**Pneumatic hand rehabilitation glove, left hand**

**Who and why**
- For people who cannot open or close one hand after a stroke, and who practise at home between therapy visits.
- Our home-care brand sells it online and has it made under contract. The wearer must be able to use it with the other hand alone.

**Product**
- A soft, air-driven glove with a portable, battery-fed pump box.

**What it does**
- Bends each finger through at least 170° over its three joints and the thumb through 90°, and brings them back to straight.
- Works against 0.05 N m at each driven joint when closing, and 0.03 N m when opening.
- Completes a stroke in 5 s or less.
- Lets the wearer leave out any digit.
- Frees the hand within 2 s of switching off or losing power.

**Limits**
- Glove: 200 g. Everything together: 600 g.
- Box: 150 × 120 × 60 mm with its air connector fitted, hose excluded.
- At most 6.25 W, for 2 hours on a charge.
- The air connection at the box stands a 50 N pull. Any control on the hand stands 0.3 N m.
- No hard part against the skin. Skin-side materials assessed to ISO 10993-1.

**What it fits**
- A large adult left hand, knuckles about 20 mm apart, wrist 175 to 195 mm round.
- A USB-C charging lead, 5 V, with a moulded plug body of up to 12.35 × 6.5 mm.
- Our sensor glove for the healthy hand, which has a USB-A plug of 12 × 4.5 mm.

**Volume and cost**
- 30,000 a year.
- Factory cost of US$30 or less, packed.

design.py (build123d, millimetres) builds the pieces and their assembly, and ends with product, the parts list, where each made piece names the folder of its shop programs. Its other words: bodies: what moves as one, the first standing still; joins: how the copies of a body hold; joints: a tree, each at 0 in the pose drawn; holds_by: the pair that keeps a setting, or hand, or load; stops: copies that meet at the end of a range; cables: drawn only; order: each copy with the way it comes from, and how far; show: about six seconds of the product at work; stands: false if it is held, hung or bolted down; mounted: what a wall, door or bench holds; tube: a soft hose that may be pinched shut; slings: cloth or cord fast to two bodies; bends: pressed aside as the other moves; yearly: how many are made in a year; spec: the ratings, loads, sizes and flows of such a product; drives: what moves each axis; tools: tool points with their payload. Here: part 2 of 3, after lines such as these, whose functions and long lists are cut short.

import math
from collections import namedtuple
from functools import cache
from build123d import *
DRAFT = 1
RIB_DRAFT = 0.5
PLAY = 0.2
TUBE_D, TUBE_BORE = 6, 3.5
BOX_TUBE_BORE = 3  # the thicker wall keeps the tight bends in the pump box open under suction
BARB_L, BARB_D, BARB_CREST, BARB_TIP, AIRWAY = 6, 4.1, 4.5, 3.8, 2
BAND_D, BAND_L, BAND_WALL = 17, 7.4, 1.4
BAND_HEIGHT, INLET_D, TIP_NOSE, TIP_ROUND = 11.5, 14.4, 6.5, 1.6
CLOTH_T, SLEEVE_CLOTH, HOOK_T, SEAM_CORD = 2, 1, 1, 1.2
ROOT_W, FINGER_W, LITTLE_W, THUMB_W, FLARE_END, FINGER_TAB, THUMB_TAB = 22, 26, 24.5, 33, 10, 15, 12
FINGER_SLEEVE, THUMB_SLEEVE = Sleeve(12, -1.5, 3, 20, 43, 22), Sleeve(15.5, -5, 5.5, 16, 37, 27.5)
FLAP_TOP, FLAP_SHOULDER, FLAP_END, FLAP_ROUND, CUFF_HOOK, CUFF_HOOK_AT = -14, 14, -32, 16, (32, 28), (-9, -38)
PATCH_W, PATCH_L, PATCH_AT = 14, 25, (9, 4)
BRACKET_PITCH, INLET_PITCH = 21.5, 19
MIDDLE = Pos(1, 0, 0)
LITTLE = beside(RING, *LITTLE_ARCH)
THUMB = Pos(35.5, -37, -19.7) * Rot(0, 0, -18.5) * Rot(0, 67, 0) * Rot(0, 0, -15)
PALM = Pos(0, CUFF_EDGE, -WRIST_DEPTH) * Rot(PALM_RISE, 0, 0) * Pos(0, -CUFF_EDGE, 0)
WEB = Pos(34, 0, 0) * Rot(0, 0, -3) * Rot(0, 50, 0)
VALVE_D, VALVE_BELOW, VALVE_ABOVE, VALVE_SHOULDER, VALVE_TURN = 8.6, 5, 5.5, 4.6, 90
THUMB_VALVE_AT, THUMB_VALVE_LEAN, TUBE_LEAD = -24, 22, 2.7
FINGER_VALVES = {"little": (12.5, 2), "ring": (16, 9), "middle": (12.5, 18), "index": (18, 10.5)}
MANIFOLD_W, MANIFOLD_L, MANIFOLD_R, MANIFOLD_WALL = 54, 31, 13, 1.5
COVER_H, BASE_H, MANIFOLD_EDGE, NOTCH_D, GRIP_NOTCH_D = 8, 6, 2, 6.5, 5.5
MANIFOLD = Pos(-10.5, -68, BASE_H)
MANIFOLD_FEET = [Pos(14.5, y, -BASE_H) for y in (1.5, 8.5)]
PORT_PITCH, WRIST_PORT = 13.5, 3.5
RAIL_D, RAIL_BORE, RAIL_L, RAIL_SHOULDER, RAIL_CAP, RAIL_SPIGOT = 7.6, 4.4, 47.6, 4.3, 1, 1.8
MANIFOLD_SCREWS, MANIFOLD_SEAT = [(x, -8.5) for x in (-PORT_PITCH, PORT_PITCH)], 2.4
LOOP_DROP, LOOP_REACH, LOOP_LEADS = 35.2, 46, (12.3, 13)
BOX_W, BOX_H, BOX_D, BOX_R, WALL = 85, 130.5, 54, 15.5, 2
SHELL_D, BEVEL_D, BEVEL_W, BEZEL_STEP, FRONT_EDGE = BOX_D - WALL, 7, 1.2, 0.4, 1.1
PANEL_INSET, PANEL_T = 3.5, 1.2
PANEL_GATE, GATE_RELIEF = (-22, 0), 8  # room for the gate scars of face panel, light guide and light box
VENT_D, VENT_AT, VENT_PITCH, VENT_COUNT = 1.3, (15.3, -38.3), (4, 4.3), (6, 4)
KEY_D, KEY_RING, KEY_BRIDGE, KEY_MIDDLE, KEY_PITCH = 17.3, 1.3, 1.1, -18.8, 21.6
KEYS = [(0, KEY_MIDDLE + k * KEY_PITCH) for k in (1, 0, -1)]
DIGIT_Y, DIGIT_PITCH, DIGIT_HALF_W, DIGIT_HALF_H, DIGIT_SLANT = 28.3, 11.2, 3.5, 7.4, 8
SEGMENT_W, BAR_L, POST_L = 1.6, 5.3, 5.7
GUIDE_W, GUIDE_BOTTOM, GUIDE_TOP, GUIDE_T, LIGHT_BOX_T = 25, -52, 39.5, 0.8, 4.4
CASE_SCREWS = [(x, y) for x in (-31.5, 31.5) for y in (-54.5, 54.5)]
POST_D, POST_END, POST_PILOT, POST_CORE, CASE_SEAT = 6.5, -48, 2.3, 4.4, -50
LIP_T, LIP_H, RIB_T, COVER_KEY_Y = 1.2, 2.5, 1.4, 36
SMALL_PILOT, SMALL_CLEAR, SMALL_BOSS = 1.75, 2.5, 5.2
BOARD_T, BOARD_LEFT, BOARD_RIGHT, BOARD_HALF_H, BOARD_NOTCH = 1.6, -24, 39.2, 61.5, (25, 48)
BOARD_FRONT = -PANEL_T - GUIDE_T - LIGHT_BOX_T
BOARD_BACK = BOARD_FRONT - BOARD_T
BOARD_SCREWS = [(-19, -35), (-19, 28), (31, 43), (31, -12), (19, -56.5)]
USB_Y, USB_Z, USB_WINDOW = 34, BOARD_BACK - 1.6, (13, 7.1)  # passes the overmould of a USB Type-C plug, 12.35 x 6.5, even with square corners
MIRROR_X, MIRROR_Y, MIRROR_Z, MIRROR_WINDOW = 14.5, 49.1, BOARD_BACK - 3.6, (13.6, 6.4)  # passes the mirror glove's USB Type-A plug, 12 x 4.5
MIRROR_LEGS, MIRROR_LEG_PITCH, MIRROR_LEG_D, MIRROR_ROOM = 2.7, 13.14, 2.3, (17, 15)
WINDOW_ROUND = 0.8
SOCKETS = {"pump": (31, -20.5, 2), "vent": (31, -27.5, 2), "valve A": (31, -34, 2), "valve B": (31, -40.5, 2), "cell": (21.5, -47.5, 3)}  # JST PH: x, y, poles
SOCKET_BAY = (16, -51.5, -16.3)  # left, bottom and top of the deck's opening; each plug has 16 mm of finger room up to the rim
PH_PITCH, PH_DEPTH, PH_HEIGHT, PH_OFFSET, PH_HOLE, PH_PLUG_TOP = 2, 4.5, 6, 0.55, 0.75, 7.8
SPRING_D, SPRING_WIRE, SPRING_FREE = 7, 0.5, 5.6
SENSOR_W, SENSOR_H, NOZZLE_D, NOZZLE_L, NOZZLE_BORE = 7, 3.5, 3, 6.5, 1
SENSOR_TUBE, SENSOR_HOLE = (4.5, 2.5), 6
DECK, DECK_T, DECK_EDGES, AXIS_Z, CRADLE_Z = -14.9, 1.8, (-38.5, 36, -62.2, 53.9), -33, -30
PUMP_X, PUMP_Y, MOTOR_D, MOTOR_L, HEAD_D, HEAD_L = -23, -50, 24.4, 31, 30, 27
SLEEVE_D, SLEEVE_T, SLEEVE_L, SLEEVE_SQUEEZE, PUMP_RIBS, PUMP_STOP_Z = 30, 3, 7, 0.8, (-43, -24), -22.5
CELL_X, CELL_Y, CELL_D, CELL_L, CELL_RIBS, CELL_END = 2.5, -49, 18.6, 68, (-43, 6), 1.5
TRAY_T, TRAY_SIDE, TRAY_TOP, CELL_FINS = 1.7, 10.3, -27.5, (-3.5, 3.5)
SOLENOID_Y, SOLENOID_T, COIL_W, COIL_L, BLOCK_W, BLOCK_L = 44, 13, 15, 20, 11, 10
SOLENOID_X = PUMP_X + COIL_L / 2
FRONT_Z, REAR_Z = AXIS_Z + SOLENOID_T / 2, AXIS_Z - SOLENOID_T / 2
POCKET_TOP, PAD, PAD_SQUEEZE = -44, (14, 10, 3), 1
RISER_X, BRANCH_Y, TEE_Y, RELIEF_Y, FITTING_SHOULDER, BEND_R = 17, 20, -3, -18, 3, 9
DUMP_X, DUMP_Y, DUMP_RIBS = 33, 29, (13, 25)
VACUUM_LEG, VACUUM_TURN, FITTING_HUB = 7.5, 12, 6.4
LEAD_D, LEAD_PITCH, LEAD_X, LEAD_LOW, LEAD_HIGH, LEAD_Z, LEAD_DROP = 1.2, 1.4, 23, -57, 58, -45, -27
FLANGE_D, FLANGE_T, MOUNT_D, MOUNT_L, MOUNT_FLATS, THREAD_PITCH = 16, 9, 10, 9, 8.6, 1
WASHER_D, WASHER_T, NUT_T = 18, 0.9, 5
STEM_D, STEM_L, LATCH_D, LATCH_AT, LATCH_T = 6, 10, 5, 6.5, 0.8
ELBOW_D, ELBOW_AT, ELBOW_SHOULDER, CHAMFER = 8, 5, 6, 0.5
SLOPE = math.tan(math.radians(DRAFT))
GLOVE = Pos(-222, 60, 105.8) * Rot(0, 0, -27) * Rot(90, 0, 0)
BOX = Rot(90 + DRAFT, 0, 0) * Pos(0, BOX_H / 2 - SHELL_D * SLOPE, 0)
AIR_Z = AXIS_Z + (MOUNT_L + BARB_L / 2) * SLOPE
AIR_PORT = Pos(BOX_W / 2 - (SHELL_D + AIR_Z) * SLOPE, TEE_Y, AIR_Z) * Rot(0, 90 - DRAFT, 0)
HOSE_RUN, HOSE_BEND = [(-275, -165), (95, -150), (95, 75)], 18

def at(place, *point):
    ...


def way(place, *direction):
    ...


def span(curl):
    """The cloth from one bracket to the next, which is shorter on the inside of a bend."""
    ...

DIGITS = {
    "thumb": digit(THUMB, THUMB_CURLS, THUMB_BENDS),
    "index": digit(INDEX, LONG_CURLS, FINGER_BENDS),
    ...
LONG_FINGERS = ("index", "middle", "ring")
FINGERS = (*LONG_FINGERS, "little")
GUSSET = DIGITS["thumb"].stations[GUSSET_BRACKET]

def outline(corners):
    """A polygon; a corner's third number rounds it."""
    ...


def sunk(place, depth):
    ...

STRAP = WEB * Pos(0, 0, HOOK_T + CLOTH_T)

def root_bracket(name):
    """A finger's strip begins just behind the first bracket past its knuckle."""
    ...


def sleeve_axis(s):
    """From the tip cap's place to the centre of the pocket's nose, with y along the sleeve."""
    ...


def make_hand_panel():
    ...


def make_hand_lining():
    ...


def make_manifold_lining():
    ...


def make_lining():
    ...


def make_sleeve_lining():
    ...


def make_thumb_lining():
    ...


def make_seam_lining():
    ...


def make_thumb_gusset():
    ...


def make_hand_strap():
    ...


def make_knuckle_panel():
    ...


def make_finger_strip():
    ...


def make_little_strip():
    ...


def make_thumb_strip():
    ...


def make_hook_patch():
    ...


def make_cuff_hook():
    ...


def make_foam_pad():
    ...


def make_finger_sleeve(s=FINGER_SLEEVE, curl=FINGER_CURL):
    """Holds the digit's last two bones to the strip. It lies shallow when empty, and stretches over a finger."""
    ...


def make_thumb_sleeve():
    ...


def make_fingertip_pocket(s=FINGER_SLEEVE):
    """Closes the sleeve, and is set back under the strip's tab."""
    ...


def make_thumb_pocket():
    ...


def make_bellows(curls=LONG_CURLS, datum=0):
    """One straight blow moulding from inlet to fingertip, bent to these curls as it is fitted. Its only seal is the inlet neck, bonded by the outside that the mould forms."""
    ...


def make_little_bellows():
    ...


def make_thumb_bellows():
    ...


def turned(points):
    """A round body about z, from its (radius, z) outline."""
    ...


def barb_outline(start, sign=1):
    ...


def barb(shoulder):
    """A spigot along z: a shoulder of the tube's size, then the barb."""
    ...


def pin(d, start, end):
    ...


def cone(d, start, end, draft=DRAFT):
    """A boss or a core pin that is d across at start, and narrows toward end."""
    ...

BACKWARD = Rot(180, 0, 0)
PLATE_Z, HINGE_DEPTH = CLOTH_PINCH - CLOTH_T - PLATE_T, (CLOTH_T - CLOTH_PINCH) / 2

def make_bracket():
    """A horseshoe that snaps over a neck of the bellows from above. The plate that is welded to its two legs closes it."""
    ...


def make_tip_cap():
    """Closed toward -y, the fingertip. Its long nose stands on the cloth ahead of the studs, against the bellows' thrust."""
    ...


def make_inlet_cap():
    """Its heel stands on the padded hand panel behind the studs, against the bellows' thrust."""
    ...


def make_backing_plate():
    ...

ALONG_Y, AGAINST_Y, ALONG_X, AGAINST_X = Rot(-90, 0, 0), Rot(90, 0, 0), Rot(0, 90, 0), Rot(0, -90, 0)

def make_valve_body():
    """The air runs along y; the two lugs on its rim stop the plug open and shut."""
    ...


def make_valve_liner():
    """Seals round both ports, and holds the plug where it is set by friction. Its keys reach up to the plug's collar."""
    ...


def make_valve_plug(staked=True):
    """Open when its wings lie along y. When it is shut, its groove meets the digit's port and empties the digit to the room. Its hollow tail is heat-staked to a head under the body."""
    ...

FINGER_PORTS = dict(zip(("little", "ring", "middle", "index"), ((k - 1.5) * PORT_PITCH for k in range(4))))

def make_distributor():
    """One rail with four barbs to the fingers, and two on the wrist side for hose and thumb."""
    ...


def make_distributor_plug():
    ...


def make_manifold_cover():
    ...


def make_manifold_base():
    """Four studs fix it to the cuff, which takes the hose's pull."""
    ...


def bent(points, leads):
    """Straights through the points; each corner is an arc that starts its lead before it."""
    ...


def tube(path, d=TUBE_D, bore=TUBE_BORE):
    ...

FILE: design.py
def branch(name):
    """A finger's air line: manifold port, two corners with the valve on the straight between them, inlet cap."""
    x, inlet, (run, lean) = FINGER_PORTS[name], DIGITS[name].stations[0], FINGER_VALVES[name]
    low, high = at(MANIFOLD, x, MANIFOLD_L / 2 + 1.5, 0), at(inlet, 0, -BAND_L / 2 - BARB_L - TUBE_LEAD, BAND_HEIGHT)
    along = (high - low).normalized()
    across = along.cross(way(Rot(0, lean, 0), 0, 0, 1)).normalized()
    valve = Plane(low + along * run, x_dir=across, z_dir=across.cross(along)).location
    return at(MANIFOLD, x, RAIL_SHOULDER, 0), low, valve, high, at(inlet, 0, -BAND_L / 2, BAND_HEIGHT)


VALVES = {"thumb": THUMB * Pos(0, THUMB_VALVE_AT, BAND_HEIGHT) * Rot(0, THUMB_VALVE_LEAN, 0), **{name: branch(name)[2] for name in FINGERS}}


def make_feed_tube(name):
    port, low, valve, _, _ = branch(name)
    return tube(bent([port, low, at(valve, 0, -VALVE_SHOULDER, 0)], [TUBE_LEAD]))


def make_finger_tube(name):
    _, _, valve, high, inlet = branch(name)
    return tube(bent([at(valve, 0, VALVE_SHOULDER, 0), high, inlet], [TUBE_LEAD]))


def make_thumb_tube():
    return tube(bent([at(VALVES["thumb"], 0, VALVE_SHOULDER, 0), at(THUMB, 0, -BAND_L / 2, BAND_HEIGHT)], []))


def make_thumb_feed_tube():
    valve = VALVES["thumb"]
    return tube(bent([at(MANIFOLD, WRIST_PORT, -RAIL_SHOULDER, 0), at(MANIFOLD, WRIST_PORT, -LOOP_DROP, 0), at(valve, 0, -LOOP_REACH, 0), at(valve, 0, -VALVE_SHOULDER, 0)], LOOP_LEADS))


CONNECTOR = AIR_PORT * Pos(0, 0, FLANGE_T)
HOSE_END = BOX * CONNECTOR * Pos(0, 0, ELBOW_AT) * ALONG_X


def make_hose():
    """From the manifold over the table, and up behind the box to the coupling in its right side."""
    start, end = at(GLOVE * MANIFOLD, -WRIST_PORT, -RAIL_SHOULDER, 0), at(HOSE_END, 0, 0, ELBOW_SHOULDER)
    crown = at(HOSE_END, 0, 0, HOSE_RUN[-1][1] - HOSE_END.position.Y)
    floor = [(x, y, TUBE_D / 2) for x, y in [(start.X, start.Y), *HOSE_RUN, (crown.X, crown.Y)]]
    return tube(bent([start, *floor, crown, end], [17, 60, 60, HOSE_BEND, HOSE_BEND, HOSE_BEND]))


def solenoid_place(z, turn):
    return Pos(SOLENOID_X, SOLENOID_Y, z) * Rot(0, turn, 0)


SOLENOID_A, SOLENOID_B = solenoid_place(FRONT_Z, 0), solenoid_place(REAR_Z, 180)
SOLENOID_END, PUMP_TOP = (COIL_L + BLOCK_L) / 2, PUMP_Y + MOTOR_L + HEAD_L
SUCTION_HALF = (SOLENOID_Y - BLOCK_W / 2 - PUMP_TOP) / 2
SUCTION_TEE = Pos(PUMP_X, PUMP_TOP + SUCTION_HALF, REAR_Z)
VACUUM_VALVE = SUCTION_TEE * Pos(FITTING_SHOULDER + VACUUM_LEG, 0, 0) * Rot(0, 0, VACUUM_TURN) * Pos(VACUUM_LEG, 0, 0) * AGAINST_X


def box_tube(path):
    """The barbs stretch both ends, which are drawn opened to the barb's tip."""
    with BuildPart() as length:
        add(tube(path, bore=BOX_TUBE_BORE))
        for mouth in (Plane(path @ 0, z_dir=path % 0), Plane(path @ 1, z_dir=-(path % 1))):
            add(mouth.location * pin(BARB_TIP, -1, BARB_L + 0.5), mode=Mode.SUBTRACT)
    return length.part


def make_pressure_tube():
    start, end = Vector(PUMP_X, PUMP_TOP, FRONT_Z), at(SOLENOID_A, COIL_L / 2, -BLOCK_W / 2, 0)
    middle = (start.Y + end.Y) / 2
    return box_tube(bent([start, (start.X, middle, FRONT_Z), (end.X, middle, FRONT_Z), end], [BEND_R - 0.5] * 2))


def make_suction_tube():
    return box_tube(bent([(0, FITTING_SHOULDER, 0), (0, SUCTION_HALF, 0)], []))


def make_vacuum_tube():
    return box_tube(bent([*[at(SUCTION_TEE, FITTING_SHOULDER + x, 0, 0) for x in (0, VACUUM_LEG)], VACUUM_VALVE.position], [VACUUM_LEG - BARB_L]))


def make_sensor_tube():
    return tube(bent([(RISER_X, TEE_Y, z) for z in (BOARD_BACK - SENSOR_H, AXIS_Z + FITTING_HUB / 2)], []), *SENSOR_TUBE)


def make_elbow_tube():
    return box_tube(bent([(SOLENOID_X + SOLENOID_END, SOLENOID_Y, 0), (RISER_X, SOLENOID_Y, 0), (RISER_X, BRANCH_Y + FITTING_SHOULDER, 0)], [BEND_R]))


def make_branch_tube():
    return box_tube(bent([(RISER_X, BRANCH_Y - FITTING_SHOULDER, AXIS_Z), (RISER_X, TEE_Y + FITTING_SHOULDER, AXIS_Z)], []))


def make_relief_tube():
    return box_tube(bent([(RISER_X, TEE_Y - FITTING_SHOULDER, AXIS_Z), (RISER_X, RELIEF_Y, AXIS_Z)], []))


def make_outlet_tube():
    return box_tube(bent([(RISER_X + FITTING_SHOULDER, TEE_Y, AXIS_Z), (at(AIR_PORT, 0, 0, -MOUNT_L).X - 0.1, TEE_Y, AXIS_Z)], []))


def make_vent_tube():
    radius = (DUMP_X - RISER_X) / 2
    top = DUMP_Y + BARB_L + radius
    return box_tube(bent([(x, y, AXIS_Z) for x, y in ((RISER_X, BRANCH_Y + FITTING_SHOULDER), (RISER_X, top), (DUMP_X, top), (DUMP_X, DUMP_Y))], [radius] * 2))


# ---------------------------------------------------------------- pump box


def case_section(z, inset):
    with BuildSketch(Plane.XY.offset(z)) as section:
        RectangleRounded(BOX_W - 2 * inset, BOX_H - 2 * inset, BOX_R - inset)
    return section.sketch


def case_body(wall, front):
    """The shell's outside, whose bezel is set off by a step, or with a wall the room in it."""
    side = wall + (SHELL_D - BEVEL_D) * SLOPE
    with BuildPart() as body:
        loft([case_section(-SHELL_D, wall), case_section(-BEVEL_D, side)], ruled=True)
        loft([case_section(-BEVEL_D, side + BEZEL_STEP * (not wall)), case_section(front, side + BEVEL_W * (1 + front / BEVEL_D))], ruled=True)
    return body.part


def guide_outline(play=0):
    with BuildSketch() as sketch:
        with Locations((0, (GUIDE_TOP + GUIDE_BOTTOM) / 2)):
            RectangleRounded(GUIDE_W + 2 * play, GUIDE_TOP - GUIDE_BOTTOM + 2 * play, 3 + play)
    return sketch.sketch


def segments():
    """Centre, direction and length of the segments a to g of both digits."""
    lean = math.tan(math.radians(DIGIT_SLANT))
    grid = [(0, 1), (1, 0.5), (1, -0.5), (0, -1), (-1, -0.5), (-1, 0.5), (0, 0)]
    return [((x + u * DIGIT_HALF_W + v * DIGIT_HALF_H * lean, DIGIT_Y + v * DIGIT_HALF_H), 90 - DIGIT_SLANT if u else 0, POST_L if u else BAR_L)
            for x in (-DIGIT_PITCH / 2, DIGIT_PITCH / 2) for u, v in grid]


def segment_windows():
    with BuildSketch() as sketch:
        for centre, angle, length in segments():
            with Locations(centre):
                SlotOverall(length, SEGMENT_W, rotation=angle)
    return sketch.sketch


def key_windows():
    with BuildSketch() as sketch:
        with Locations(*KEYS):
            Circle(KEY_D / 2)
            Circle(KEY_D / 2 - KEY_RING, mode=Mode.SUBTRACT)
            Rectangle(KEY_BRIDGE, KEY_D + 1, mode=Mode.SUBTRACT)
    return sketch.sketch


def vent_pins():
    with BuildPart() as pins:
        with BuildSketch(Plane.YZ.offset(-BOX_W / 2)):
            with Locations(VENT_AT):
                with GridLocations(*VENT_PITCH, *VENT_COUNT):
                    Circle(VENT_D / 2)
        extrude(amount=WALL + 1)
    return pins.part


def side_pins():
    """The openings in the right side: the charging socket's, and the air socket's, whose two flats keep it from turning."""
    with BuildPart() as pins:
        with BuildSketch(Plane.YZ.offset(BOX_W / 2)):
            with Locations((TEE_Y, AIR_Z)):
                Circle((MOUNT_D + PLAY) / 2)
                Rectangle(MOUNT_FLATS + PLAY, 2 * MOUNT_D, mode=Mode.INTERSECT)
            with Locations((USB_Y, USB_Z)):
                RectangleRounded(*USB_WINDOW, WINDOW_ROUND)
        extrude(amount=-WALL - 1.6)
    return pins.part


def top_pin():
    """The opening for the mirror glove's socket."""
    with BuildPart() as opening:
        with BuildSketch(Plane.XZ.offset(-BOX_H / 2)):
            with Locations((MIRROR_X, MIRROR_Z)):
                RectangleRounded(*MIRROR_WINDOW, WINDOW_ROUND)
        extrude(amount=WALL + 1.2)
    return opening.part


def cover_key(play, top):
    """A rib on the left wall, and its gap in the cover's lip: turned round, the cover stands 2.3 proud."""
    with BuildPart() as key:
        with BuildSketch(Plane.XY.offset(PLAY - SHELL_D - play)):
            with Locations((WALL - BOX_W / 2 + 0.4, COVER_KEY_Y)):
                Rectangle(2 + 4 * play, 1 + 6 * play)
        extrude(amount=top + SHELL_D - PLAY + play, taper=-RIB_DRAFT)
    return key.part


def shell_ribs(inside):
    """The cover's key, and a web from each post to its corner; they end in the middle of the wall."""
    with BuildPart() as ribs:
        add(cover_key(0, inside + 0.5))
        for x, y in CASE_SCREWS:
            with BuildSketch(Plane.XY.offset(inside)):
                with Locations(Location((x, y), math.degrees(math.atan2(math.copysign(1, y), math.copysign(1, x))))):
                    Rectangle(POST_D + 0.9, RIB_T + 0.4, align=(Align.MIN, Align.CENTER))
            extrude(amount=POST_END + 1 - inside, taper=RIB_DRAFT)
        add(case_body(WALL / 2, -PANEL_T), mode=Mode.INTERSECT)
    return ribs.part


def make_shell():
    inside = -PANEL_T - WALL
    with BuildPart() as shell:
        add(case_body(0, 0))
        fillet(shell.faces().sort_by(Axis.Z)[-1].edges(), FRONT_EDGE)
        add(case_body(WALL, inside), mode=Mode.SUBTRACT)
        fillet(shell.faces().filter_by(Plane.XY).sort_by(Axis.Z)[-2].edges(), WALL / 2)
        with Locations(*CASE_SCREWS):
            add(cone(POST_D + 0.8, inside, POST_END, RIB_DRAFT))
        add(shell_ribs(inside))
        with Locations(*CASE_SCREWS):
            add(cone(POST_CORE, 0, POST_END + 11, RIB_DRAFT), mode=Mode.SUBTRACT)
            add(pin(POST_PILOT, POST_END, POST_END + 9), mode=Mode.SUBTRACT)
        with Locations(*BOARD_SCREWS):
            add(cone(SMALL_BOSS, inside, BOARD_FRONT))
            add(pin(SMALL_PILOT, BOARD_FRONT, 0), mode=Mode.SUBTRACT)
        extrude(case_section(0, PANEL_INSET - PLAY), -PANEL_T, mode=Mode.SUBTRACT)
        extrude(guide_outline(PLAY), inside, mode=Mode.SUBTRACT)
        with Locations(PANEL_GATE, (GUIDE_W / 2 - 1, 0), (0, GUIDE_TOP - 1)):
            add(pin(GATE_RELIEF, inside, 0), mode=Mode.SUBTRACT)
        add([vent_pins(), side_pins(), top_pin()], mode=Mode.SUBTRACT)
    return shell.part


def cross_rib(x, y, floor, top):
    with BuildPart() as rib:
        with BuildSketch(Plane.XY.offset(floor)):
            with Locations((x, y)):
                Rectangle(PAD[0] - 2, RIB_T)
                Rectangle(RIB_T, PAD[1] - 2)
        extrude(amount=top - floor, taper=RIB_DRAFT)
    return rib.part


def cradle(left, right, y, floor, top, thickness=RIB_T):
    with BuildPart() as rib:
        with BuildSketch(Plane.XY.offset(floor)):
            with Locations(((left + right) / 2, y)):
                Rectangle(right - left, thickness)
        extrude(amount=top - floor, taper=RIB_DRAFT)
    return rib.part


def seat(x, d, start, end):
    return Pos(x, 0, AXIS_Z) * ALONG_Y * pin(d, start, end)


PADS = [(CELL_X, CELL_Y + CELL_L / 2, AXIS_Z - CELL_D / 2), (SOLENOID_X, SOLENOID_Y, REAR_Z - SOLENOID_T / 2), (DUMP_X - 1.5, DUMP_Y - COIL_L / 2, AXIS_Z - COIL_W / 2)]


def make_rear_cover():
    """Its ribs press pump, cell and solenoids into the chassis."""
    with BuildPart() as cover:
        extrude(case_section(-SHELL_D, 0), -WALL, taper=DRAFT)
        fillet(cover.faces().sort_by(Axis.Z)[0].edges(), 1.5)
        extrude(case_section(-SHELL_D, WALL + PLAY), LIP_H, taper=2 * DRAFT)
        extrude(case_section(-SHELL_D, WALL + PLAY + LIP_T), LIP_H, mode=Mode.SUBTRACT)
        add(cover_key(PLAY, LIP_H - SHELL_D), mode=Mode.SUBTRACT)
        for y in PUMP_RIBS:
            add(cradle(PUMP_X - 12, PUMP_X + 12, y, -SHELL_D, AXIS_Z - 9.5))
        add(seat(PUMP_X, SLEEVE_D - 2 * SLEEVE_SQUEEZE, PUMP_Y, PUMP_Y + MOTOR_L), mode=Mode.SUBTRACT)
        for x, y, z in PADS:
            add(cross_rib(x, y, -SHELL_D, z - PAD[2] + PAD_SQUEEZE))
        with Locations(*CASE_SCREWS):
            add(cone(POST_D + 2.3, -SHELL_D, POST_END))
            add(cone(POST_D - 0.2, -BOX_D, CASE_SEAT), mode=Mode.SUBTRACT)
            add(pin(3.2, -BOX_D, POST_END), mode=Mode.SUBTRACT)
    return cover.part


def make_face_panel():
    with BuildPart() as panel:
        extrude(case_section(0, PANEL_INSET), -PANEL_T)
        extrude(segment_windows(), -PANEL_T, mode=Mode.SUBTRACT)
        extrude(key_windows(), -PANEL_T, mode=Mode.SUBTRACT)
    return panel.part


def make_light_guide():
    """Moulded onto the panel's back: it fills the windows flush, so the face is sealed. Its opal web is too thin to lead light to the next window."""
    with BuildPart() as guide:
        extrude(guide_outline(), -GUIDE_T)
        extrude(segment_windows(), PANEL_T)
        extrude(key_windows(), PANEL_T)
    return guide.part


def make_light_box():
    """Keeps each lamp's light to its own window, and houses the touch springs."""
    with BuildPart() as box:
        extrude(guide_outline(), -LIGHT_BOX_T, taper=DRAFT)
        extrude(Pos(0, 0, -LIGHT_BOX_T) * segment_windows(), LIGHT_BOX_T, taper=DRAFT, mode=Mode.SUBTRACT)
        with Locations(*KEYS):
            add(cone(KEY_D + 1, -LIGHT_BOX_T, 0), mode=Mode.SUBTRACT)
        with Locations(*[(x, KEY_MIDDLE + k * KEY_PITCH / 2) for x in (-8.5, 8.5) for k in (-1, 1, 3)], (0, KEY_MIDDLE + 1.6 * KEY_PITCH)):
            add(cone(4.6, -LIGHT_BOX_T, -RIB_T), mode=Mode.SUBTRACT)
    return box.part


def board_corners():
    x, y = BOARD_NOTCH
    half = [(BOARD_LEFT, -BOARD_HALF_H, 2), (x, -BOARD_HALF_H, 2), (x, -y, 2), (BOARD_RIGHT, -y, 2)]
    return half + [(x, -y, r) for x, y, r in half[::-1]]


def pole_xs(poles):
    return [(k - (poles - 1) / 2) * PH_PITCH for k in range(poles)]


def make_board():
    with BuildPart() as board:
        extrude(outline(board_corners()), BOARD_T)
        with Locations(*BOARD_SCREWS):
            Hole(SMALL_CLEAR / 2)
        with Locations(*[(x + u, y) for x, y, poles in SOCKETS.values() for u in pole_xs(poles)]):
            Hole(PH_HOLE / 2)
        with Locations((MIRROR_X, MIRROR_Y + MIRROR_LEGS)):
            with GridLocations(MIRROR_LEG_PITCH, 0, 2, 1):
                Hole(MIRROR_LEG_D / 2)
    return board.part


def make_touch_spring():
    with BuildPart() as spring:
        with BuildSketch():
            Circle(SPRING_D / 2)
            Circle(SPRING_D / 2 - SPRING_WIRE, mode=Mode.SUBTRACT)
        extrude(amount=LIGHT_BOX_T)
    return spring.part


def deck_rib(left, right, y, top, thickness=RIB_T):
    """A rib of the chassis on its patch of the deck, rounded into it with half the deck's thickness."""
    with BuildPart() as rib:
        with Locations(((left + right) / 2, y, DECK + DECK_T / 4)):
            Box(right - left + 2 * DECK_T, thickness + 2 * DECK_T, DECK_T / 2)
        add(cradle(left, right, y, DECK, top, thickness))
        fillet(rib.faces().filter_by(Plane.XY).sort_by(Axis.Z)[1].inner_wires()[0].edges(), DECK_T / 2)
    return rib.part


def make_chassis():
    """Stands on the board, and cradles pump and solenoids. The cell lies in a closed tray, whose ends are braced on the bottom wall and on the solenoids' pocket."""
    left, right, bottom, top = DECK_EDGES
    room = (2 * SOLENOID_END + 2 * PLAY, COIL_W + 2 * PLAY)
    with BuildPart() as chassis:
        with BuildSketch(Plane.XY.offset(DECK)) as deck:
            with Locations(((left + right) / 2, (bottom + top) / 2)):
                Rectangle(right - left, top - bottom)
            with Locations((MIRROR_X, MIRROR_Y + MIRROR_ROOM[1] / 2 - 3)):
                RectangleRounded(*MIRROR_ROOM, 1, mode=Mode.SUBTRACT)
            with Locations(SOCKET_BAY[:2]):
                RectangleRounded(BOX_W, SOCKET_BAY[2] - SOCKET_BAY[1], 2, align=Align.MIN, mode=Mode.SUBTRACT)
            with Locations((RISER_X, TEE_Y)):
                Circle(SENSOR_HOLE / 2, mode=Mode.SUBTRACT)
        extrude(amount=DECK_T)
        add(deck_rib(SOLENOID_X - room[0] / 2 - WALL, SOLENOID_X + room[0] / 2 + WALL, SOLENOID_Y, POCKET_TOP, room[1] + 2 * WALL))
        with BuildPart(mode=Mode.SUBTRACT) as pocket:
            with BuildSketch(Plane.XY.offset(DECK)):
                with Locations((SOLENOID_X, SOLENOID_Y)):
                    Rectangle(*room)
            extrude(amount=POCKET_TOP - DECK, taper=-RIB_DRAFT)
            fillet(pocket.faces().sort_by(Axis.Z)[-1].edges(), DECK_T / 2)
        for y in (SOLENOID_Y - 4, SOLENOID_Y + 4):
            add(deck_rib(SOLENOID_X - SOLENOID_END - 1, SOLENOID_X + SOLENOID_END + 1, y, FRONT_Z + SOLENOID_T / 2))
        ends, side = SOLENOID_END + 1, COIL_W / 2 + 1
        for x, y, z in ((-ends, 0, FRONT_Z), (ends, 0, FRONT_Z), (COIL_L / 2, -side, FRONT_Z), (-COIL_L / 2, -side, REAR_Z), (0, side, FRONT_Z)):
            with BuildSketch(Plane.XY.offset(z + NOTCH_D / 2)):
                with Locations((SOLENOID_X + x, SOLENOID_Y + y)):
                    Rectangle(*((3, NOTCH_D) if y == 0 else (NOTCH_D, 3)))
            extrude(amount=POCKET_TOP - z - NOTCH_D / 2, taper=-DRAFT, mode=Mode.SUBTRACT)
        for y in PUMP_RIBS:
            add(deck_rib(left, CELL_X + (10.6 if y in CELL_RIBS else -9.8), y, CRADLE_Z, RIB_T + 0.3))
        add(deck_rib(CELL_X - 10.6, CELL_X + 10.6, CELL_RIBS[1], CRADLE_Z, RIB_T + 0.3))
        low, high = CELL_Y - CELL_END, CELL_Y + CELL_L + CELL_END
        for y in (low, high):
            add(deck_rib(CELL_X - TRAY_SIDE, CELL_X + TRAY_SIDE, y, AXIS_Z, TRAY_T + 0.3))
        walls = [*[(CELL_X + side * TRAY_SIDE, low, high, TRAY_TOP) for side in (-1, 1)], *[(CELL_X + x, bottom, low, AXIS_Z + 1) for x in CELL_FINS],
                 (CELL_X, high, SOLENOID_Y - room[1] / 2 - WALL / 2, AXIS_Z + 1)]
        for x, start, end, height in walls:
            add(deck_rib(x - TRAY_T / 2, x + TRAY_T / 2, (start + end) / 2, height, end - start))
        flank = DUMP_X - SOLENOID_T / 2 - PLAY
        for y in DUMP_RIBS:
            add(deck_rib(flank - TRAY_T - 1, right, y, AXIS_Z + COIL_W / 2, TRAY_T))
            add(deck_rib(flank - TRAY_T - 1, flank, y, AXIS_Z - 3, TRAY_T))
        for y in (DUMP_Y - COIL_L - 1, DUMP_Y + 1):
            add(deck_rib(flank, DUMP_X, y, CRADLE_Z + 1, TRAY_T))
        add(seat(PUMP_X, SLEEVE_D - 2 * SLEEVE_SQUEEZE, PUMP_Y, PUMP_Y + MOTOR_L), mode=Mode.SUBTRACT)
        add(Pos(0, 0, -PLAY) * seat(CELL_X, CELL_D + 2 * PLAY, CELL_Y, CELL_Y + CELL_L), mode=Mode.SUBTRACT)
        add(deck_rib(PUMP_X - 6, PUMP_X + 6, PUMP_TOP + CELL_END, PUMP_STOP_Z, RIB_T + 0.3))
        extrude(deck.sketch, BOX_D, both=True, mode=Mode.INTERSECT)
        with Locations(*BOARD_SCREWS):
            add(cone(SMALL_BOSS + 0.3, DECK + DECK_T, BOARD_BACK))
            add(pin(SMALL_CLEAR, DECK, BOARD_BACK), mode=Mode.SUBTRACT)
        for x, y in CASE_SCREWS:
            with BuildSketch(Plane.XY.offset(DECK + DECK_T)):
                with Locations((x + math.copysign(5, x), y + math.copysign(5, y))):
                    RectangleRounded(POST_D + 12, POST_D + 12, 4)
            extrude(amount=POCKET_TOP - DECK - DECK_T, taper=-RIB_DRAFT, mode=Mode.SUBTRACT)
    return chassis.part


def make_pump_sleeve():
    """Two narrow rings carry the motor, and leave its can bare to cool."""
    return turned([(SLEEVE_D / 2 - SLEEVE_T, 0), (SLEEVE_D / 2, 0), (SLEEVE_D / 2, SLEEVE_L), (SLEEVE_D / 2 - SLEEVE_T, SLEEVE_L)])


# ---------------------------------------------------------------- bought parts

MOTOR_TAG, MOTOR_HOLES = 9, 17


def make_pump_motor():
    with BuildPart() as motor:
        add(pin(MOTOR_D, 0, MOTOR_L))
        fillet(motor.edges().filter_by(GeomType.CIRCLE), 0.8)
        add(pin(6.4, -1.2, 0))
        with GridLocations(MOTOR_HOLES, 0, 2, 1):
            add(pin(3, MOTOR_L - 3, MOTOR_L), mode=Mode.SUBTRACT)
        with GridLocations(0, 2 * MOTOR_TAG, 1, 2):
            Box(2, 0.5, 2.5, align=(Align.CENTER, Align.CENTER, Align.MAX))
    return motor.part


def make_pump_head():
    """Crank housing, four-cup diaphragm carrier, valve plate and port cover, held by three screws."""
    with BuildPart() as head:
        add(turned([(0, 0), (MOTOR_D / 2, 0), (HEAD_D / 2, 3), (HEAD_D / 2, HEAD_L - 1), (HEAD_D / 2 - 1, HEAD_L), (0, HEAD_L)]))
        with GridLocations(MOTOR_HOLES, 0, 2, 1):
            add(pin(3, -3, 0))
        for z in (13, 19, 22.5):
            add(turned([(HEAD_D / 2 - 0.5, z), (HEAD_D, z), (HEAD_D, z + 0.6), (HEAD_D / 2 - 0.5, z + 0.6)]), mode=Mode.SUBTRACT)
        with PolarLocations(HEAD_D / 2 - 3, 3):
            add(pin(3.6, HEAD_L - 1, HEAD_L), mode=Mode.SUBTRACT)
        with GridLocations(0, SOLENOID_T, 1, 2):
            add(turned([(0, HEAD_L), *barb_outline(HEAD_L), (0, HEAD_L + BARB_L)]))
            add(pin(AIRWAY, HEAD_L - 4, HEAD_L + BARB_L), mode=Mode.SUBTRACT)
    return head.part


def port(start):
    return turned([(AIRWAY / 2, start), *barb_outline(start), (AIRWAY / 2, start + BARB_L)])


def make_solenoid_coil():
    """Its tail port is open to the common port when the coil is off."""
    with BuildPart() as coil:
        with Locations((-BLOCK_L / 2, 0, 0)):
            Box(COIL_L, COIL_W, SOLENOID_T)
            Box(COIL_L - 2.4, COIL_W - 2.4, SOLENOID_T, mode=Mode.SUBTRACT)
            Cylinder(SOLENOID_T / 2 - 0.5, COIL_L, rotation=(0, 90, 0))
        add(AGAINST_X * port(SOLENOID_END))
        Cylinder(AIRWAY / 2, 2 * SOLENOID_END, rotation=(0, 90, 0), mode=Mode.SUBTRACT)
    return coil.part


def make_solenoid_block():
    """The common port is at its side; its end port opens when the coil is on."""
    with BuildPart() as block:
        with Locations((COIL_L / 2, 0, 0)):
            Box(BLOCK_L, BLOCK_W, SOLENOID_T)
        fillet(block.edges().filter_by(Axis.X), 1)
        add(ALONG_X * port(SOLENOID_END))
        add(Pos(COIL_L / 2, 0, 0) * AGAINST_Y * port(BLOCK_W / 2))
        add(ALONG_X * pin(AIRWAY, 0, SOLENOID_END), mode=Mode.SUBTRACT)
        add(Pos(COIL_L / 2, 0, 0) * AGAINST_Y * pin(AIRWAY, 0, BLOCK_W), mode=Mode.SUBTRACT)
    return block.part


def make_vent_valve():
    """Open to the room through its tail until its coil is on; z = 0 is its port's shoulder."""
    with BuildPart() as valve:
        with Locations((0, 0, -COIL_L / 2)):
            Box(SOLENOID_T, COIL_W, COIL_L)
            Box(SOLENOID_T, COIL_W - 2.4, COIL_L - 2.4, mode=Mode.SUBTRACT)
            Cylinder(SOLENOID_T / 2 - 0.5, COIL_L)
        add(port(0))
        add(pin(AIRWAY, -4, 0), mode=Mode.SUBTRACT)
        add(pin(AIRWAY, -COIL_L, -6), mode=Mode.SUBTRACT)
    return valve.part

def make_air_socket():
    """z = 0 is the outside of the wall. A thumb on the tab pushes the latch plate out of the insert's groove."""
    floor = FLANGE_T - STEM_L
    with BuildPart() as socket:
        add(turned([(0, -MOUNT_L), (MOUNT_D / 2 - CHAMFER, -MOUNT_L), (MOUNT_D / 2, CHAMFER - MOUNT_L), (MOUNT_D / 2, 0), (0, 0)]))
        Box(2 * MOUNT_D, MOUNT_FLATS, 2 * MOUNT_L, mode=Mode.INTERSECT)
        add(turned([(0, 0), (FLANGE_D / 2, 0), (FLANGE_D / 2, FLANGE_T - CHAMFER), (FLANGE_D / 2 - CHAMFER, FLANGE_T), (0, FLANGE_T)]))
        with BuildSketch(Plane.YZ):
            with Locations((0, LATCH_AT + LATCH_T)):
                Rectangle(FLANGE_D / 2 + 3, LATCH_T, align=(Align.MIN, Align.MAX))
            with Locations((FLANGE_D / 2 + 3, LATCH_AT + LATCH_T)):
                Rectangle(LATCH_T, LATCH_AT, align=(Align.MAX, Align.MAX))
        extrude(amount=STEM_D - 1, both=True)
        add(BACKWARD * port(MOUNT_L))
        add(Pos(0, 0, FLANGE_T) * insert_stem(), mode=Mode.SUBTRACT)
        add(pin(AIRWAY, -MOUNT_L, floor), mode=Mode.SUBTRACT)
    return socket.part


def insert_stem():
    groove = LATCH_AT - FLANGE_T
    latch = [(STEM_D / 2, groove), (LATCH_D / 2, groove), (LATCH_D / 2, groove + LATCH_T), (STEM_D / 2, groove + LATCH_T)]
    return turned([(0, -STEM_L), (STEM_D / 2 - CHAMFER, -STEM_L), (STEM_D / 2, CHAMFER - STEM_L), *latch, (STEM_D / 2, 0), (0, 0)])


def make_hose_connector():
    """z = 0 is the socket's face. The O-ring on its stem is part of the unit."""
    top, side = ELBOW_AT + ELBOW_D / 2, Pos(0, 0, ELBOW_AT) * ALONG_X
    with BuildPart() as insert:
        add(insert_stem())
        add(turned([(0, 0), (ELBOW_D / 2, 0), (ELBOW_D / 2, top - CHAMFER), (ELBOW_D / 2 - CHAMFER, top), (0, top)]))
        add(side * barb(ELBOW_SHOULDER))
        add(pin(AIRWAY + 0.4, -STEM_L, ELBOW_AT + AIRWAY), mode=Mode.SUBTRACT)
        add(side * pin(AIRWAY, 0, ELBOW_SHOULDER + BARB_L), mode=Mode.SUBTRACT)
    return insert.part


def fitting(ports, bridge):
    with BuildPart() as body:
        Cylinder(TUBE_D / 2 - 0.1, bridge + FITTING_HUB)
        for place in ports:
            add(place * barb(FITTING_SHOULDER))
        Cylinder(AIRWAY / 2 + 0.2, bridge + AIRWAY + 0.4, mode=Mode.SUBTRACT)
        for place in ports:
            add(place * pin(AIRWAY, 0, FITTING_SHOULDER + BARB_L), mode=Mode.SUBTRACT)
    return body.part


def make_fork():
    """The outer branches come from the solenoids, the middle one leads to the vent valve, and the stem to the tee."""
    return fitting([AGAINST_Y, *(Pos(0, 0, z) * ALONG_Y for z in (-SOLENOID_T / 2, 0, SOLENOID_T / 2))], SOLENOID_T)


def make_suction_tee():
    """Its run lies between the pump and the suction side's solenoid, and its branch leads to the vacuum valve."""
    return fitting([ALONG_Y, AGAINST_Y, ALONG_X], 0)


def nozzle(start):
    end = start + NOZZLE_L
    return turned([(0, start), (NOZZLE_D / 2, start), (NOZZLE_D / 2, end - 2 * CHAMFER), (NOZZLE_D / 2 - 0.3, end), (0, end)])


def make_tee():
    """Its run leads from the fork to the relief valve, its branch to the air socket, and its side outlet to the pressure sensor."""
    with BuildPart() as tee:
        add(make_suction_tee())
        add(nozzle(FITTING_HUB / 2))
        add(pin(NOZZLE_BORE, 0, FITTING_HUB / 2 + NOZZLE_L), mode=Mode.SUBTRACT)
    return tee.part


def make_pressure_sensor():
    with BuildPart() as sensor:
        Box(SENSOR_W, SENSOR_W, SENSOR_H, align=(Align.CENTER, Align.CENTER, Align.MIN))
        add(nozzle(SENSOR_H))
        add(pin(NOZZLE_BORE, SENSOR_H / 2, SENSOR_H + NOZZLE_L), mode=Mode.SUBTRACT)
    return sensor.part


def make_relief_valve():
    with BuildPart() as valve:
        add(turned([(0, 0), (3.5, 0), (4.5, -1), (4.5, -12), (3.5, -12), (3.5, -15), (0, -15)]))
        add(port(0))
        add(pin(AIRWAY, -3, 0), mode=Mode.SUBTRACT)
        add(pin(AIRWAY, -15, -5), mode=Mode.SUBTRACT)
    return valve.part


def make_silencer():
    return turned([(BARB_D / 2, 0), (4, 0), (4, 7), (0, 7), (0, 5), (BARB_D / 2, 5)])


def make_cell():
    with BuildPart() as cell:
        add(pin(CELL_D, 0, CELL_L))
        fillet(cell.edges().filter_by(GeomType.CIRCLE), 0.6)
    return cell.part


def make_ph_socket(poles):
    with BuildPart() as socket:
        with Locations((0, PH_OFFSET, 0)):
            Box(poles * PH_PITCH + 1.9, PH_DEPTH, PH_HEIGHT, align=(Align.CENTER, Align.CENTER, Align.MIN))
        with Locations((0, PH_OFFSET, 1.5)):
            Box(poles * PH_PITCH + 0.9, PH_DEPTH - 1, PH_HEIGHT, align=(Align.CENTER, Align.CENTER, Align.MIN), mode=Mode.SUBTRACT)
        with Locations((0, PH_OFFSET + PH_DEPTH / 2, 1.5)):
            Box(1.2, 1.2, PH_HEIGHT, align=(Align.CENTER, Align.CENTER, Align.MIN), mode=Mode.SUBTRACT)
        with Locations(*[(x, 0) for x in pole_xs(poles)]):
            add(pin(PH_HOLE - 0.05, -3.4, 0))
    return socket.part


def make_ph_plug(poles):
    """Keyed by the rib that runs in the socket's slot."""
    with BuildPart() as plug:
        with Locations((0, PH_OFFSET, 1.5)):
            Box(poles * PH_PITCH + 0.92, PH_DEPTH - 0.98, PH_HEIGHT - 1.5, align=(Align.CENTER, Align.CENTER, Align.MIN))
        with Locations((0, PH_OFFSET + PH_DEPTH / 2 - 0.3, 1.5)):
            Box(1, 0.6, PH_HEIGHT - 1.5, align=(Align.CENTER, Align.CENTER, Align.MIN))
        with Locations((0, PH_OFFSET, PH_HEIGHT)):
            Box(poles * PH_PITCH + 1.8, PH_DEPTH, PH_PLUG_TOP - PH_HEIGHT, align=(Align.CENTER, Align.CENTER, Align.MIN))
    return plug.part


def make_tapping_screw(d, length, head, height):
    with BuildPart() as screw:
        add(turned([(0, -length), (d / 10, -length), (d / 2, 0.8 * d - length), (d / 2, 0), (head / 2, 0), (head / 2, 0.58 * height), (head / 3, height), (0, height)]))
        with Locations((0, 0, height)):
            for turn in (0, 90):
                Box(d, d / 4, height, rotation=(0, 0, turn), mode=Mode.SUBTRACT)
    return screw.part


def make_nut():
    with BuildPart() as nut:
        with BuildSketch():
            RegularPolygon(8, 6, major_radius=False)
        extrude(amount=NUT_T)
        add(turned([(MOUNT_D / 2, 0), (8, 0), (9.3, 1), (9.3, NUT_T - 1), (8, NUT_T), (MOUNT_D / 2, NUT_T)]), mode=Mode.INTERSECT)
    return nut.part


def make_lock_washer():
    """Its teeth are drawn pressed flat."""
    with BuildPart() as washer:
        with BuildSketch():
            Circle(WASHER_D / 2)
            Circle(MOUNT_D / 2 + 0.25, mode=Mode.SUBTRACT)
            with PolarLocations(MOUNT_D / 2 + 1, 9):
                Rectangle(2.4, 1.6, mode=Mode.SUBTRACT)
        extrude(amount=WASHER_T)
    return washer.part


# ---------------------------------------------------------------- places of the copies

ALL_STATIONS = [(name, k) for name, d in DIGITS.items() for k in range(len(d.stations))]
station = lambda name, k: DIGITS[name].stations[k]
last = lambda name: len(DIGITS[name].curls)
curl_of = lambda name, k: DIGITS[name].curls[k - 1]
tab_of = lambda name: THUMB_TAB if name == "thumb" else FINGER_TAB
first_link = lambda name: last(name) + 1 - len(DIGITS[name].bends)
mid_link = lambda name: first_link(name) + (name != "thumb")
strip_start = lambda name: first_link(name) - 1 if name == "thumb" else root_bracket(name)
sleeve_start = lambda name: last(name) - 2
SECTIONS = [(name, k) for name, k in ALL_STATIONS if k]
BANDS = [(name, k) for name, k in SECTIONS if k < last(name)]
PADDED = [("thumb", 0), ("thumb", 1), *[(name, k) for name, k in ALL_STATIONS if k >= first_link(name)]]
PLAIN_PADDED = [(name, k) for name, k in PADDED if k != sleeve_start(name)]
PLATE_PLACES = [*(station(*s) for s in ALL_STATIONS), *(MANIFOLD * foot for foot in MANIFOLD_FEET)]
strip_place = lambda name: station(name, strip_start(name))
pocket_place = lambda name: sunk(station(name, -1), CLOTH_T) * Rot(0, 180, 0)
PUMP = Pos(PUMP_X, PUMP_Y, AXIS_Z) * ALONG_Y
socket_place = lambda name: Pos(*SOCKETS[name][:2], BOARD_BACK) * Rot(0, 180, 0) * Rot(0, 0, 180)
TWO_POLE = [name for name, socket in SOCKETS.items() if socket[2] == 2]

if __name__ == "__main__":
    bellows, strip, sleeve_lining = make_bellows(), make_finger_strip(), make_sleeve_lining()
    bracket, inlet_cap, tip_cap, plate, lining = make_bracket(), make_inlet_cap(), make_tip_cap(), make_backing_plate(), make_lining()
    pocket, finger_sleeve, patch, pad = make_fingertip_pocket(), make_finger_sleeve(), make_hook_patch(), make_foam_pad()
    valve_body, liner, valve_plug, rail_plug = make_valve_body(), make_valve_liner(), make_valve_plug(), make_distributor_plug()
    coil, block, elbow, spring = make_solenoid_coil(), make_solenoid_block(), make_elbow_tube(), make_touch_spring()
    lead_socket, lead_plug, sleeve = make_ph_socket(2), make_ph_plug(2), make_pump_sleeve()
    relief_valve, suction_tube = make_relief_valve(), make_suction_tube()
    manifold_screw, board_screw, case_screw = make_tapping_screw(2.2, 6.5, 4.2, 1.8), make_tapping_screw(2.2, 13, 4.2, 1.8), make_tapping_screw(2.9, 9.5, 5.5, 2.4)
    assembly = Compound(children=[
        GLOVE * make_hand_panel(),  # Hand panel-1
        GLOVE * make_hand_lining(),  # Hand lining-1
        GLOVE * make_manifold_lining(),  # Manifold lining-1
        GLOVE * GUSSET * make_thumb_gusset(),  # Thumb gusset-1
        GLOVE * make_hand_strap(),  # Hand strap-1
        GLOVE * WEB * Pos(*PATCH_AT, HOOK_T) * patch,  # Hook patch-1
        GLOVE * STRAP * Pos(*PATCH_AT, HOOK_T) * patch,  # Strap patch-1
        GLOVE * PALM * Pos(*CUFF_HOOK_AT) * make_cuff_hook(),  # Cuff hook-1
        GLOVE * make_knuckle_panel(),  # Knuckle panel-1
        *[GLOVE * strip_place(name) * strip for name in LONG_FINGERS],  # Finger strip
        GLOVE * strip_place("little") * make_little_strip(),  # Little strip-1
        GLOVE * strip_place("thumb") * make_thumb_strip(),  # Thumb strip-1
        GLOVE * strip_place("thumb") * Pos(0, -BRACKET_PITCH / 2, -CLOTH_T) * make_seam_lining(),  # Seam lining-1
        *[GLOVE * sunk(station(*s), CLOTH_T) * lining for s in PLAIN_PADDED],  # Lining
        *[GLOVE * sunk(station(name, sleeve_start(name)), CLOTH_T) * sleeve_lining for name in FINGERS],  # Sleeve lining
        GLOVE * sunk(station("thumb", sleeve_start("thumb")), CLOTH_T) * make_thumb_lining(),  # Thumb lining-1
        *[GLOVE * pocket_place(name) * pocket for name in FINGERS],  # Fingertip pocket
        GLOVE * pocket_place("thumb") * make_thumb_pocket(),  # Thumb pocket-1
        *[GLOVE * station(name, -1) * sleeve_axis(FINGER_SLEEVE) * finger_sleeve for name in FINGERS],  # Finger sleeve
        GLOVE * station("thumb", -1) * sleeve_axis(THUMB_SLEEVE) * make_thumb_sleeve(),  # Thumb sleeve-1
        *[GLOVE * d.stations[0] * inlet_cap for d in DIGITS.values()],  # Inlet cap
        *[GLOVE * station(*s) * bracket for s in BANDS],  # Bracket
        *[GLOVE * d.stations[-1] * Rot(0, 0, 180) * tip_cap for d in DIGITS.values()],  # Tip cap
        *[GLOVE * station(name, 0) * bellows for name in LONG_FINGERS],  # Bellows
        GLOVE * LITTLE * make_little_bellows(),  # Little bellows-1
        GLOVE * GUSSET * make_thumb_bellows(),  # Thumb bellows-1
        *[GLOVE * place * Pos(0, 0, PLATE_Z) * plate for place in PLATE_PLACES],  # Backing plate
        *[GLOVE * place * valve_body for place in VALVES.values()],  # Valve body
        *[GLOVE * place * liner for place in VALVES.values()],  # Valve liner
        *[GLOVE * place * valve_plug for place in VALVES.values()],  # Valve plug
        GLOVE * MANIFOLD * make_manifold_cover(),  # Manifold cover-1
        GLOVE * MANIFOLD * make_manifold_base(),  # Manifold base-1
        GLOVE * MANIFOLD * make_distributor(),  # Distributor-1
        *[GLOVE * MANIFOLD * end * Pos(0, 0, RAIL_L / 2) * rail_plug for end in (ALONG_X, AGAINST_X)],  # Distributor plug
        *[GLOVE * MANIFOLD * Pos(*xy, -MANIFOLD_SEAT) * BACKWARD * manifold_screw for xy in MANIFOLD_SCREWS],  # Manifold screw
        GLOVE * make_thumb_feed_tube(),  # Thumb feed tube-1
        GLOVE * make_feed_tube("index"),  # Index feed tube-1
        GLOVE * make_feed_tube("middle"),  # Middle feed tube-1
        GLOVE * make_feed_tube("ring"),  # Ring feed tube-1
        GLOVE * make_feed_tube("little"),  # Little feed tube-1
        GLOVE * make_thumb_tube(),  # Thumb tube-1
        GLOVE * make_finger_tube("index"),  # Index tube-1
        GLOVE * make_finger_tube("middle"),  # Middle tube-1
        GLOVE * make_finger_tube("ring"),  # Ring tube-1
        GLOVE * make_finger_tube("little"),  # Little tube-1
        Location() * make_hose(),  # Hose-1
        BOX * CONNECTOR * make_hose_connector(),  # Hose connector-1
        BOX * AIR_PORT * make_air_socket(),  # Air socket-1
        BOX * AIR_PORT * Pos(0, 0, -WALL - WASHER_T) * make_lock_washer(),  # Lock washer-1
        BOX * AIR_PORT * Pos(0, 0, -WALL - WASHER_T - NUT_T) * make_nut(),  # Socket nut-1
        BOX * make_shell(),  # Shell-1
        BOX * make_rear_cover(),  # Rear cover-1
        BOX * make_face_panel(),  # Face panel-1
        BOX * Pos(0, 0, -PANEL_T) * make_light_guide(),  # Light guide-1
        BOX * Pos(0, 0, -PANEL_T - GUIDE_T) * make_light_box(),  # Light box-1
        BOX * Pos(0, 0, BOARD_BACK) * make_board(),  # Control board-1
        *[BOX * Pos(*xy, BOARD_FRONT) * spring for xy in KEYS],  # Touch spring
        BOX * Pos(RISER_X, TEE_Y, BOARD_BACK) * BACKWARD * make_pressure_sensor(),  # Pressure sensor-1
        *[BOX * socket_place(name) * lead_socket for name in TWO_POLE],  # Lead socket
        *[BOX * socket_place(name) * lead_plug for name in TWO_POLE],  # Lead plug
        BOX * socket_place("cell") * make_ph_socket(3),  # Cell socket-1
        BOX * socket_place("cell") * make_ph_plug(3),  # Cell plug-1
        BOX * make_chassis(),  # Chassis-1
        *[BOX * Pos(*xy, DECK) * BACKWARD * board_screw for xy in BOARD_SCREWS],  # Board screw
        *[BOX * Pos(*xy, CASE_SEAT) * BACKWARD * case_screw for xy in CASE_SCREWS],  # Case screw
        BOX * PUMP * make_pump_motor(),  # Pump motor-1
        BOX * PUMP * Pos(0, 0, MOTOR_L) * make_pump_head(),  # Pump head-1
        *[BOX * PUMP * Pos(0, 0, y - PUMP_Y - SLEEVE_L / 2) * sleeve for y in PUMP_RIBS],  # Pump sleeve
        *[BOX * place * coil for place in (SOLENOID_A, SOLENOID_B)],  # Solenoid coil
        *[BOX * place * block for place in (SOLENOID_A, SOLENOID_B)],  # Solenoid block
        BOX * SOLENOID_A * AGAINST_X * Pos(0, 0, SOLENOID_END + WALL + 0.3) * make_silencer(),  # Silencer-1
        BOX * Pos(DUMP_X, DUMP_Y, AXIS_Z) * ALONG_Y * make_vent_valve(),  # Vent valve-1
        BOX * Pos(CELL_X, CELL_Y, AXIS_Z) * ALONG_Y * make_cell(),  # Cell-1
        *[BOX * Pos(*xyz) * pad for xyz in PADS],  # Foam pad
        BOX * Pos(RISER_X, BRANCH_Y, AXIS_Z) * make_fork(),  # Fork connector-1
        BOX * Pos(RISER_X, TEE_Y, AXIS_Z) * make_tee(),  # Tee connector-1
        BOX * Pos(RISER_X, RELIEF_Y, AXIS_Z) * ALONG_Y * relief_valve,  # Relief valve-1
        BOX * SUCTION_TEE * make_suction_tee(),  # Suction tee-1
        BOX * VACUUM_VALVE * relief_valve,  # Vacuum valve-1
        BOX * make_pressure_tube(),  # Pressure tube-1
        *[BOX * SUCTION_TEE * Rot(0, 0, turn) * suction_tube for turn in (180, 0)],  # Suction tube
        BOX * make_vacuum_tube(),  # Vacuum tube-1
        BOX * make_sensor_tube(),  # Sensor tube-1
        *[BOX * Pos(0, 0, z) * elbow for z in (FRONT_Z, REAR_Z)],  # Elbow tube
        BOX * make_vent_tube(),  # Vent tube-1
        BOX * make_branch_tube(),  # Branch tube-1
        BOX * make_relief_tube(),  # Relief tube-1
        BOX * make_outlet_tube(),  # Outlet tube-1
    ])

# ---------------------------------------------------------------- the product

numbered = lambda piece, items, item: f"{piece}-{list(items).index(item) + 1}"
copies = lambda piece, count: [f"{piece}-{k + 1}" for k in range(count)]
one = lambda piece, name: numbered(piece, DIGITS, name)
sized = lambda piece, alike, name: numbered(piece, alike, name) if name in alike else f"{name.capitalize()} {piece.split()[-1].lower()}-1"
bellows_of = lambda name: sized("Bellows", LONG_FINGERS, name)
strip_of = lambda name: sized("Finger strip", LONG_FINGERS, name)
sleeve_of = lambda name: sized("Finger sleeve", FINGERS, name)
root_of = lambda name: "Thumb gusset-1" if name == "thumb" else "Knuckle panel-1"
backing = lambda *s: numbered("Backing plate", ALL_STATIONS, s)
padding = lambda name, k: sized("Sleeve lining", FINGERS, name) if k == sleeve_start(name) else numbered("Lining", PLAIN_PADDED, (name, k))
pocket_of = lambda name: sized("Fingertip pocket", FINGERS, name)
body_of = lambda name, k: f"{name} link {k + 1 - first_link(name)}" if k >= first_link(name) else "hand"
joint_of = lambda name, k: f"{name} {list(DIGITS[name].bends)[k - first_link(name)]}"
bend_of = lambda name, k: list(DIGITS[name].bends.values())[k - first_link(name)]
rest_of = lambda name: DIGITS[name].curls[first_link(name) - 1:]
LINKS = [(name, k) for name, k in SECTIONS if k >= first_link(name)]
HINGES = [(name, k) for name, k in LINKS if k != mid_link(name) + 1]
MANIFOLD_PLATES = copies("Backing plate", len(PLATE_PLACES))[len(ALL_STATIONS):]
point = lambda place, *p: [round(v, 3) for v in at(place, *p)]
towards = lambda place, *d: [round(v, 5) for v in way(place, *d).normalized()]


def holder(name, k):
    return one("Inlet cap", name) if k == 0 else one("Tip cap", name) if k == last(name) else numbered("Bracket", BANDS, (name, k))


def carried(name, k):
    whole = [bellows_of(name), strip_of(name), pocket_of(name), sleeve_of(name)] if k == last(name) else []
    return [holder(name, k), backing(name, k), padding(name, k), *whole]


# A digit's stroke: the centre of its tip's arc, y and z from its inlet cap, and its sections' bends in the open hand and round a bottle
Stroke = namedtuple("Stroke", "centre opened gripping")
STROKES = {
    "thumb": Stroke((76, -17), (0, 0, 10), (38, 26, 15)),
    **dict.fromkeys(LONG_FINGERS, Stroke((90, -13), (0, 0, 2, 10, 13), (7, 35, 40, 40, 19))),
    "little": Stroke((80, -12), (0, 0, 9, 13), (13, 50, 50, 19)),
}


def joint_axis(name, sign=1):
    """The wearer's joints do not follow the cloth's arch: ring and little finger close side by side with the middle one."""
    return towards(GLOVE * (MIDDLE if name in ("ring", "little") else station(name, 0)), -sign, 0, 0)


def hinge(name, k):
    """One section's bend about the middle of the cloth, as the plates pinch it; 0 is the resting curl. The air moves it.
    The brackets up to the first bone are placed from the hand, and the others from the tip."""
    place, rest, sign = GLOVE * station(name, k - 1), curl_of(name, k), 1 if k <= mid_link(name) else -1
    on, moves = [body_of(name, k - 1), body_of(name, k)][::sign]
    return {"name": joint_of(name, k), "type": "hinge", "on": on, "moves": moves, "at": point(place, 0, span(rest) / 2, -HINGE_DEPTH),
            "axis": joint_axis(name, sign), "range": [-rest, bend_of(name, k) - rest], "flexes": bellows_of(name), "holds_by": "load"}


def whole_curl(name):
    """The bend of the whole bellows, from inlet cap to tip cap: the section past the first bone takes what the hinges leave of it."""
    place, rest = GLOVE * station(name, 0), sum(rest_of(name))
    return {"name": f"{name} curl", "type": "hinge", "on": "hand", "moves": body_of(name, last(name)), "at": point(place, 0, *STROKES[name].centre),
            "axis": joint_axis(name), "range": [-rest, sum(DIGITS[name].bends.values()) - rest], "flexes": bellows_of(name)}


def curled(part, names=DIGITS):
    """These digits at that part of the way from the open hand to the grip."""
    pose = {}
    for name in names:
        _, opened, gripping = STROKES[name]
        bends = [low + part * (high - low) - rest for low, high, rest in zip(opened, gripping, rest_of(name))]
        pose |= {joint_of(name, k): bend for k, bend in enumerate(bends, first_link(name)) if (name, k) in HINGES} | {f"{name} curl": sum(bends)}
    return pose


def made(folder, material, finish, **more):
    return {"folder": folder, "material": material, "finish": finish, **more}


def bought(name, finish, material, grams, **more):
    return {"bought": name, "finish": finish, "material": material, "grams": grams, **more}


def natural_tube(d, bore):
    return {"bought": f"silicone tube {bore} x {d}, natural", "finish": "#d8dde0 rubber", "material": "silicone", "tube": d}


def put(names, place, direction, travel):
    return {"put": [names] if isinstance(names, str) else names, "from": towards(place, *direction), "travel": travel}


def slid_up(name, place, move):
    """In through the open back of the box, then along its seat."""
    return {"put": [name], "path": [[round(v, 3) for v in way(*step)] for step in ((place, *move), (BOX, 0, 0, -50))]}


def threaded(*names):
    return [{"put": [name], "in_place": "threaded"} for name in names]


def sleeve_steps(name):
    """Pocket and sleeve are sewn end to end, and go into the strip's overlocked edge once its plates are welded and padded."""
    tip = GLOVE * station(name, -1)
    return [{"group": f"{name} sleeve", "steps": [{"put": [pocket_of(name)]}, put(sleeve_of(name), tip, DOWN, 10)]}, put(f"@{name} sleeve", GLOVE * station(name, -2), REAR, 8)]


def actuator_steps(name):
    """The bellows is capped, tested for leaks and laid on the cloth. The brackets snap over it, their studs through the cloth, and the plates are welded on from inside."""
    above = lambda k: put(holder(name, k), GLOVE * station(name, k), FACE, 25)
    below = lambda copy, k: put(copy, GLOVE * station(name, k), REAR, 6)
    capping = [{"put": [bellows_of(name)]}, put(holder(name, 0), GLOVE * station(name, 0), DOWN, 15), put(holder(name, last(name)), GLOVE * station(name, -1), UP, 15)]
    return [{"group": f"{name} actuator", "steps": capping}, put(f"@{name} actuator", GLOVE * station(name, -3), FACE, 90), *map(above, range(1, last(name))),
            *[below(backing(name, k), k) for k in range(last(name) + 1)], *[below(padding(*s), s[1]) for s in PADDED if s[0] == name]]


def stopcock_steps(name, side):
    """The valve is built and staked, and its barb is pushed into its tube from that side."""
    place = GLOVE * VALVES[name]
    return [{"group": f"{name} stopcock", "steps": [{"put": [one("Valve body", name)]}, *[put(one(part, name), place, FACE, 30) for part in ("Valve liner", "Valve plug")]]},
            put(f"@{name} stopcock", place, side, 15)]


def lead(colour, start, heading, run, socket, pole):
    """A wire from its unit, through the points of its run, to its pole of the plug."""
    x, y, poles = SOCKETS[socket]
    points = [Vector(p) for p in (start, *run, (x - pole_xs(poles)[pole], y, BOARD_BACK - PH_PLUG_TOP))]
    headings = [heading, *[(b - a).normalized() + (c - b).normalized() for a, b, c in zip(points, points[1:], points[2:])], FACE]
    return {"d": LEAD_D, "finish": f"{colour} plastic", "through": [["hand", point(BOX, *p), towards(BOX, *h)] for p, h in zip(points, headings)]}
